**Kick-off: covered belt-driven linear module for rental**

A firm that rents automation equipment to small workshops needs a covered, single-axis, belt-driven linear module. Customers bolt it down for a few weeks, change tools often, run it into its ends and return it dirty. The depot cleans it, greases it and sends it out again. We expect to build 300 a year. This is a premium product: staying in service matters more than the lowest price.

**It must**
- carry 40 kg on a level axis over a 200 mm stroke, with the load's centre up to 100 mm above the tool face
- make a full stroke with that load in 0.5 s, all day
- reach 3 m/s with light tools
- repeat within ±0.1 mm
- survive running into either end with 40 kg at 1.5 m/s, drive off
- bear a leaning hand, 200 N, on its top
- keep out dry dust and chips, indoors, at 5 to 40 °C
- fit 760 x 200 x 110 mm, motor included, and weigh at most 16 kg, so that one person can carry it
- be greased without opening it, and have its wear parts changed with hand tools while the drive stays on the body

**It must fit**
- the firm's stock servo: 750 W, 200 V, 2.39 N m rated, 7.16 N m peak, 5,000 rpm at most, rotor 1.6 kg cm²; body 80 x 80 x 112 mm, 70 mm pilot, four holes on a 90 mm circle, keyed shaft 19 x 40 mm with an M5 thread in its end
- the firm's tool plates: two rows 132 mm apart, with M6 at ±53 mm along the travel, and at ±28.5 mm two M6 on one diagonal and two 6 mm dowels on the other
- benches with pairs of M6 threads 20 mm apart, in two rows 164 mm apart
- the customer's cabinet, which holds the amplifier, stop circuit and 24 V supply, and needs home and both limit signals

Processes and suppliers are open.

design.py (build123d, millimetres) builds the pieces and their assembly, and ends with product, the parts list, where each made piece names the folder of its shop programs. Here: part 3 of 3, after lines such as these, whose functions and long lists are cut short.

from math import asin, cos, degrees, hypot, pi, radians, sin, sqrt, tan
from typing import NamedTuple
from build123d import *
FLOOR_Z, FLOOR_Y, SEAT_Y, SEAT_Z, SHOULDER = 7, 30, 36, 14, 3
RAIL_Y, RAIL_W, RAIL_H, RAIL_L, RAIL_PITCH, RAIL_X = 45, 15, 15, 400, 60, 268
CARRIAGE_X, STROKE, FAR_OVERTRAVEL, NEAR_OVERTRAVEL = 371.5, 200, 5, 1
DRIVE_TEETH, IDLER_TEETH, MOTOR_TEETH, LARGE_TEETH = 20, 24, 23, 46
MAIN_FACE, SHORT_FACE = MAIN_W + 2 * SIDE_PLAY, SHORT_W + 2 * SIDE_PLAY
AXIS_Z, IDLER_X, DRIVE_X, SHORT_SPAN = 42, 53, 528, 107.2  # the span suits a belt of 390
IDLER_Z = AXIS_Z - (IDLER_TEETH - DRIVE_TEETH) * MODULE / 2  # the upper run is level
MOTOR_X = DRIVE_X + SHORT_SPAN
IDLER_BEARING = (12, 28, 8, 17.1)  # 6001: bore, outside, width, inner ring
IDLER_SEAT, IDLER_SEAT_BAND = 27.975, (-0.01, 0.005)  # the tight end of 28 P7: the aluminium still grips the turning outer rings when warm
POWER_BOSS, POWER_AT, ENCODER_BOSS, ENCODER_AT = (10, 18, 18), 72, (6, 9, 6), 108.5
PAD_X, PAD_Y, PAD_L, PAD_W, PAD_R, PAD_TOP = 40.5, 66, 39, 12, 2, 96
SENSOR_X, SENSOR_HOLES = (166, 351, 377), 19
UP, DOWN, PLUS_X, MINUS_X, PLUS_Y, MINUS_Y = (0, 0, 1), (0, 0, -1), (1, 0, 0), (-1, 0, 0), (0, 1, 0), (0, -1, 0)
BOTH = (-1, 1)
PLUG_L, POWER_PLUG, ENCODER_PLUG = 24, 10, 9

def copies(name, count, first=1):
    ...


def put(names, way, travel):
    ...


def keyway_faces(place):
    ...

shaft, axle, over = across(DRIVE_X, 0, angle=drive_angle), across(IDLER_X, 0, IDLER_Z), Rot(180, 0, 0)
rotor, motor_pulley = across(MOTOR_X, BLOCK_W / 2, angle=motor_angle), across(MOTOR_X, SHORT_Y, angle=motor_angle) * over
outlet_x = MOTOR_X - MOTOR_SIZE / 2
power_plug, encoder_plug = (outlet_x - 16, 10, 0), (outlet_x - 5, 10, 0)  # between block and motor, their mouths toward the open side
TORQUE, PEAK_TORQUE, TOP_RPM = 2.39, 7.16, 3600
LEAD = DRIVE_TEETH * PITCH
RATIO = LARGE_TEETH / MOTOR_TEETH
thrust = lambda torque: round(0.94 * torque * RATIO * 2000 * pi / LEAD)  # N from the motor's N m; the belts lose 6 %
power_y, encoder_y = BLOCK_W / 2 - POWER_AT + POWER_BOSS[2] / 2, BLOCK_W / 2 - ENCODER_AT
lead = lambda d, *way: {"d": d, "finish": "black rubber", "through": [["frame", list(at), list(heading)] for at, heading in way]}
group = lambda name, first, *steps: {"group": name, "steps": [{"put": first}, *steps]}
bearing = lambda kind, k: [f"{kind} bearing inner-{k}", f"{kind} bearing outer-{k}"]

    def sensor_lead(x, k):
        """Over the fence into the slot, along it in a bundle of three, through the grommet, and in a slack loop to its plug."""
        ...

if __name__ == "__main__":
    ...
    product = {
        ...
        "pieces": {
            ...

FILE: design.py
            **{name: {"bought": size, "finish": "blackened steel"} for name, size in (
                ("Flag screw", "ISO7380 M3x8"), ("Sensor screw", "ISO7380 M3x8"), ("Belt cover screw", "ISO4762 M3x40"), ("Motor screw", "ISO4762 M5x20"))},
        },
        "bodies": {
            "frame": ["Base-1"],
            "carriage": ["Saddle-1", "Table-1", "Carriage cover-1", "Flag-1", *copies("Guide block", 4), *copies("Saddle screw", 16), *copies("Saddle dowel", 2),
                         "Belt clamp-1", *copies("Clamp cap", 2), *copies("Belt clamp screw", 8), *copies("Table screw", 6), *copies("Lift pin", 4),
                         *copies("Roller", 8), *copies("Roller frame", 2), *copies("Roller pin", 2), *copies("E-clip", 4), *copies("Frame screw", 4),
                         *copies("Carriage cover screw", 4), *copies("Flag bush", 2), *copies("Flag screw", 2),
                         *copies("Grease nipple", 2), *copies("Grease plug", 4), *copies("O-ring", 6)],
            "drive shaft": ["Drive shaft-1", "Large pulley key-1", "Near spacer-1", "Far spacer-1", *copies("Drive bearing inner", 2), "Shaft circlip-1",
                            "Large pulley-1", "End washer-1", "Shaft screw-1"],
            "idler": ["Idler pulley-1", *copies("Pulley flange", 2), *copies("Idler bearing outer", 2)],
            "rotor": ["Motor rotor-1", "Motor key-1", "Motor pulley-1", "Motor pulley flange-1", "Flange washer-1", "Shaft screw-2"],
        },
        "joins": [
            *[[f"Magnet strip-{k}", f"Side cover-{k}", "glue"] for k in (1, 2)], ["Label-1", "Dust strip-1", "glue"],
            *[["Idler pulley-1", name, "stake"] for name in copies("Pulley flange", 2)], ["Motor pulley-1", "Motor pulley flange-1", "stake"],
            ["Large pulley-1", "Drive shaft-1", "press"], ["Motor pulley-1", "Motor rotor-1", "press"], ["Grommet-1", "Drive end plate-1", "press"],
            # Bearings are k6 and P7 fits against shoulders; the m6 dowels and lift pins are only a light drive fit, and are shut in; all drawn near nominal
            *[[name, seat, "press"] for seat, names in (
                ("Idler pulley-1", copies("Idler bearing outer", 2)), ("Drive shaft-1", copies("Drive bearing inner", 2)), ("Base-1", copies("Base dowel", 4)),
                ("Drive block-1", copies("Block dowel", 4)), ("Saddle-1", copies("Saddle dowel", 2)), ("Table-1", copies("Lift pin", 4))) for name in names],
            ["Shaft circlip-1", "Drive shaft-1", "snap"], *[[name, "Idler axle-1", "snap"] for name in copies("Axle circlip", 2)],
            *[[f"E-clip-{k}", f"Roller pin-{(k + 1) // 2}", "snap"] for k in range(1, 5)],
        ],
        "joints": [
            {"name": "travel", "type": "slide", "on": "frame", "moves": "carriage", "at": [CARRIAGE_X, 0, SEAT_Z + RAIL_H], "axis": PLUS_X,
             "range": [-STROKE - FAR_OVERTRAVEL, NEAR_OVERTRAVEL]},
            {"name": "drive shaft", "type": "hinge", "on": "frame", "moves": "drive shaft", "at": [DRIVE_X, 0, AXIS_Z], "axis": PLUS_Y},
            {"name": "idler", "type": "hinge", "on": "frame", "moves": "idler", "at": [IDLER_X, 0, IDLER_Z], "axis": PLUS_Y},
            {"name": "rotor", "type": "hinge", "on": "frame", "moves": "rotor", "at": [MOTOR_X, 0, AXIS_Z], "axis": PLUS_Y},
        ],
        "stops": [{"joint": "travel", "at": -STROKE - FAR_OVERTRAVEL, "between": ["Saddle-1", "Buffer-1"]},
                  {"joint": "travel", "at": NEAR_OVERTRAVEL, "between": ["Saddle-1", "Buffer-3"]}],
        "couples": [
            {"follows": "drive shaft", "drive": "travel", "ratio": 360 / LEAD, "between": ["Drive shaft-1", "Belt clamp-1"], "belt": "Main belt-1"},
            {"follows": "idler", "drive": "drive shaft", "ratio": DRIVE_TEETH / IDLER_TEETH, "between": ["Idler pulley-1", "Drive shaft-1"], "belt": "Main belt-1"},
            {"follows": "rotor", "drive": "drive shaft", "ratio": RATIO, "between": ["Motor pulley-1", "Large pulley-1"], "belt": "Short belt-1"},
        ],
        "bends": [["Dust strip-1", name] for name in copies("Roller", 8)],
        "drives": [{"joint": "travel", "by": ["Motor case-1", "Motor rotor-1"], "rated": thrust(TORQUE), "peak": thrust(PEAK_TORQUE), "speed": TOP_RPM / 60 / RATIO * LEAD, "brake": False}],
        "tools": [{"on": "Table-1", "at": [CARRIAGE_X, 0, PAD_TOP], "payload_kg": 40}],
        "carries": [{"on": ["Table-1"], "newtons": 400}],
        # Supply and control come from the user's cabinet. Its stop button, like a limit, brakes the axis at peak torque and then removes torque
        # through the amplifier's safety input (stop category 1); if the supply fails, the amplifier's dynamic brake shorts the winding.
        # Motor: servo amplifier, 3 x 200 V AC, 4.8 A rated, 14.4 A peak -> power plug -> 4 x 0.75 mm2 lead (U, V, W, earth). No brake, no fan.
        # The amplifier stands behind a 10 A breaker, and its overload monitor guards the winding.
        # The user sets it to cut torque at 1.2 m/s, or at 3.2 m/s with tools up to 4 kg, as the label says.
        # Encoder: the amplifier's 5 V, 0.2 A -> encoder plug -> shielded lead of two pairs (5 V, 0 V, data +, data -).
        # Far limit, home and near limit: 24 V DC, 35 mA each -> a plug of its own -> 3 x 0.08 mm2 lead (24 V, 0 V, output) -> the sensor's connector.
        # That connector bridges L to +, so a sensor conducts while its beam is clear and a broken lead stops the axis; the controller latches a limit.
        "cables": [
            lead(6, ((outlet_x - 5, power_y, AXIS_Z), PLUS_Y), ((outlet_x - 9, power_plug[1], AXIS_Z), PLUS_Y),
                 ((outlet_x - 13, power_plug[1] + 19, (AXIS_Z + POWER_PLUG / 2) / 2), DOWN), ((*power_plug[:2], POWER_PLUG / 2), MINUS_Y)),
            lead(4, ((outlet_x - 3, encoder_y, AXIS_Z - ENCODER_BOSS[1] / 2), DOWN), ((outlet_x - 3, encoder_y + 13, 24.5), PLUS_Y),
                 ((outlet_x - 3, encoder_plug[1], ENCODER_PLUG / 2 + 26), PLUS_Y), ((outlet_x - 4, encoder_plug[1] + 13, ENCODER_PLUG / 2 + 13), DOWN),
                 ((*encoder_plug[:2], ENCODER_PLUG / 2), MINUS_Y)),
            *[sensor_lead(x, k) for x, k in zip(SENSOR_X, (0, 2, 1))],
        ],
        "order": [
            {"put": ["Base-1"]}, put(copies("Base dowel", 2), MINUS_X, 15), put(copies("Base dowel", 2, 3), PLUS_X, 15),
            put(copies("Rail", 2), UP, 70), put(copies("Rail screw", 14), UP, 70),
            put(copies("Guide block", 2), PLUS_X, 190), put(copies("Guide block", 2, 3), PLUS_X, 120), put(copies("O-ring", 4), UP, 40),
            group("saddle", ["Saddle-1"], put(copies("Grease plug", 2), MINUS_Y, 10), put(copies("Grease plug", 2, 3), PLUS_Y, 10), put(copies("Saddle dowel", 2), UP, 25)),
            put("@saddle", UP, 40), put(copies("Saddle screw", 16), UP, 40), put(copies("O-ring", 2, 5), UP, 25),
            group("idler", ["Idler pulley-1"], put("Pulley flange-1", MINUS_Y, 10), put("Pulley flange-2", PLUS_Y, 10), put(bearing("Idler", 1), MINUS_Y, 15),
                  put(bearing("Idler", 2), PLUS_Y, 15), put("Idler axle-1", PLUS_Y, 75), put("Axle circlip-1", MINUS_Y, 20), put("Axle circlip-2", PLUS_Y, 20)),
            group("yoke", ["Yoke-1"], put("@idler", UP, 40), put(copies("Axle screw", 2), PLUS_X, 25)),

            # The yoke's screws stay slack until the main belt is clamped and tensioned
            put("@yoke", UP, 70), put(copies("Yoke washer", 2), UP, 55), put(copies("Yoke screw", 2), UP, 70),
            group("shaft", ["Drive shaft-1"], put("Far spacer-1", PLUS_Y, 60), put(bearing("Drive", 2), PLUS_Y, 55), put("Large pulley key-1", keyway_faces(shaft), 15)),
            group("drive", ["Drive block-1"], put(copies("Block dowel", 2), MINUS_X, 15), put(copies("Block dowel", 2, 3), PLUS_Y, 15),
                  put("@shaft", PLUS_Y, 90), put("Near spacer-1", MINUS_Y, 30), put(bearing("Drive", 1), MINUS_Y, 20), put("Shaft circlip-1", MINUS_Y, 10),
                  put("Bearing cover-1", MINUS_Y, 10), put(copies("Bearing cover screw", 4), MINUS_Y, 20),
                  put("Drive end plate-1", MINUS_X, 15), put(copies("Block screw", 4), MINUS_X, 35), put(copies("Buffer", 2, 3), MINUS_X, 15),
                  put("Grommet-1", PLUS_X, 15)),
            put(copies("Slot nut", 6), PLUS_X, 330),
            put("@drive", PLUS_X, 40), put(copies("End plate screw", 4, 5), PLUS_X, 30),
            group("idler end", ["Idler end plate-1"], put(copies("Buffer post", 2), PLUS_X, 15)),
            put("@idler end", MINUS_X, 100), put(copies("End plate screw", 4), MINUS_X, 30), put(copies("Tension screw", 2), MINUS_X, 40),
            put(copies("Buffer", 2), PLUS_X, 15),  # only the bare posts pass the yoke's arms
            put("Belt clamp-1", UP, 30), {"put": ["Main belt-1"], "in_place": "threaded"},
            put(copies("Clamp cap", 2), UP, 20), put(copies("Belt clamp screw", 8), UP, 35),
            *[group(f"cover {k}", [f"Side cover-{k}"], put(f"Magnet strip-{k}", UP, 10)) for k in (1, 2)],
            put("@cover 1", UP, 45), put("@cover 2", UP, 45), put(copies("Side cover screw", 6), UP, 25),
            put("Strip bar-1", UP, 25), put(copies("Strip bar screw", 2), UP, 25),
            group("table", ["Table-1"], put(copies("Roller", 4), UP, 25), put(copies("Lift pin", 2), MINUS_Y, 55), put(copies("Lift pin", 2, 3), PLUS_Y, 55)),
            put("@table", UP, 30), put(copies("Table screw", 6), UP, 55),
            put("Dust strip-1", UP, 30), put(copies("Strip clamp", 2), UP, 25), put(copies("Strip clamp screw", 4), UP, 30),
            *[group(f"frame {k}", [f"Roller frame-{k}"], put(copies("Roller", 2, 3 + 2 * k), UP, 15), put(f"Roller pin-{k}", PLUS_Y, 125),
                    put(copies("E-clip", 2, 2 * k - 1), UP, 15)) for k in (1, 2)],
            put("@frame 1", UP, 25), put(copies("Frame screw", 2), PLUS_X, 20), put("@frame 2", UP, 25), put(copies("Frame screw", 2, 3), MINUS_X, 20),
            put("Carriage cover-1", UP, 25), put(copies("Carriage cover screw", 4), UP, 20), put(copies("Grease nipple", 2), PLUS_Y, 15),
            group("motor plate", ["Motor plate-1"], put("Nut plate-1", PLUS_Y, 20), put("Pull screw-1", PLUS_X, 25)),
            put("@motor plate", PLUS_Y, 45), put(copies("Motor plate screw", 4), PLUS_Y, 50),
            put("Large pulley-1", PLUS_Y, 45), put("End washer-1", PLUS_Y, 15), put("Shaft screw-1", PLUS_Y, 25),
            group("motor pulley", ["Motor pulley-1"], put("Motor pulley flange-1", MINUS_Y, 10)),
            group("motor", ["Motor case-1", "Motor rotor-1"], put("Motor key-1", keyway_faces(rotor), 15), put("@motor pulley", PLUS_Y, 35)),
            put("@motor", MINUS_Y, 60), put(copies("Motor screw", 4), MINUS_Y, 130),
            # The motor stays slid in until the short belt is on, and is then drawn back by the pull screw and locked
            put("Short belt-1", PLUS_Y, 40), put("Flange washer-1", PLUS_Y, 15), put("Shaft screw-2", PLUS_Y, 25),
            put("Belt cover-1", PLUS_Y, 40), put(copies("Belt cover screw", 3), PLUS_Y, 45),
            put(["Power plug-1", "Encoder plug-1"], MINUS_Y, 90),  # they come on the motor's own leads
            put(copies("Sensor", 2), MINUS_Y, 20), put("Sensor-3", MINUS_Y, 20), put(copies("Sensor screw", 6), MINUS_Y, 20),
            put(copies("Sensor plug", 3), MINUS_Y, 60),  # their leads are pushed through the grommet and soldered to the sensors' connectors
            put(copies("Flag bush", 2), MINUS_Y, 10), put("Flag-1", UP, 60), put(copies("Flag screw", 2), MINUS_Y, 20),
            put("Label-1", UP, 10), put(copies("Toe clamp", 3), PLUS_Y, 15), put(copies("Toe clamp", 3, 4), MINUS_Y, 15),
        ],
        "show": [{"move": {"travel": -share * STROKE}, "seconds": seconds}
                 for share, seconds in ((1, 1.2), (0.6, 0.7), (0.2, 0.7), (0, 0.6), (1, 1.2), (0, 1.2))],
        "tolerances": {"Idler pulley": {"features": [{"at": [IDLER_SEAT / 2, 0, s * (MAIN_FACE - IDLER_BEARING[2]) / 2], "size": list(IDLER_SEAT_BAND)} for s in BOTH]}},
        "stands": False,
        "mounted": ["Base-1", *copies("Toe clamp", 6)],  # the user's twelve M6 screws hold the clamps, and these the base
        "spec": {"grams": 15300,
                 "loads": [{"on": "Table-1", "newtons": thrust(PEAK_TORQUE), "way": MINUS_X, "at": [CARRIAGE_X, 0, PAD_TOP]}]},
    }
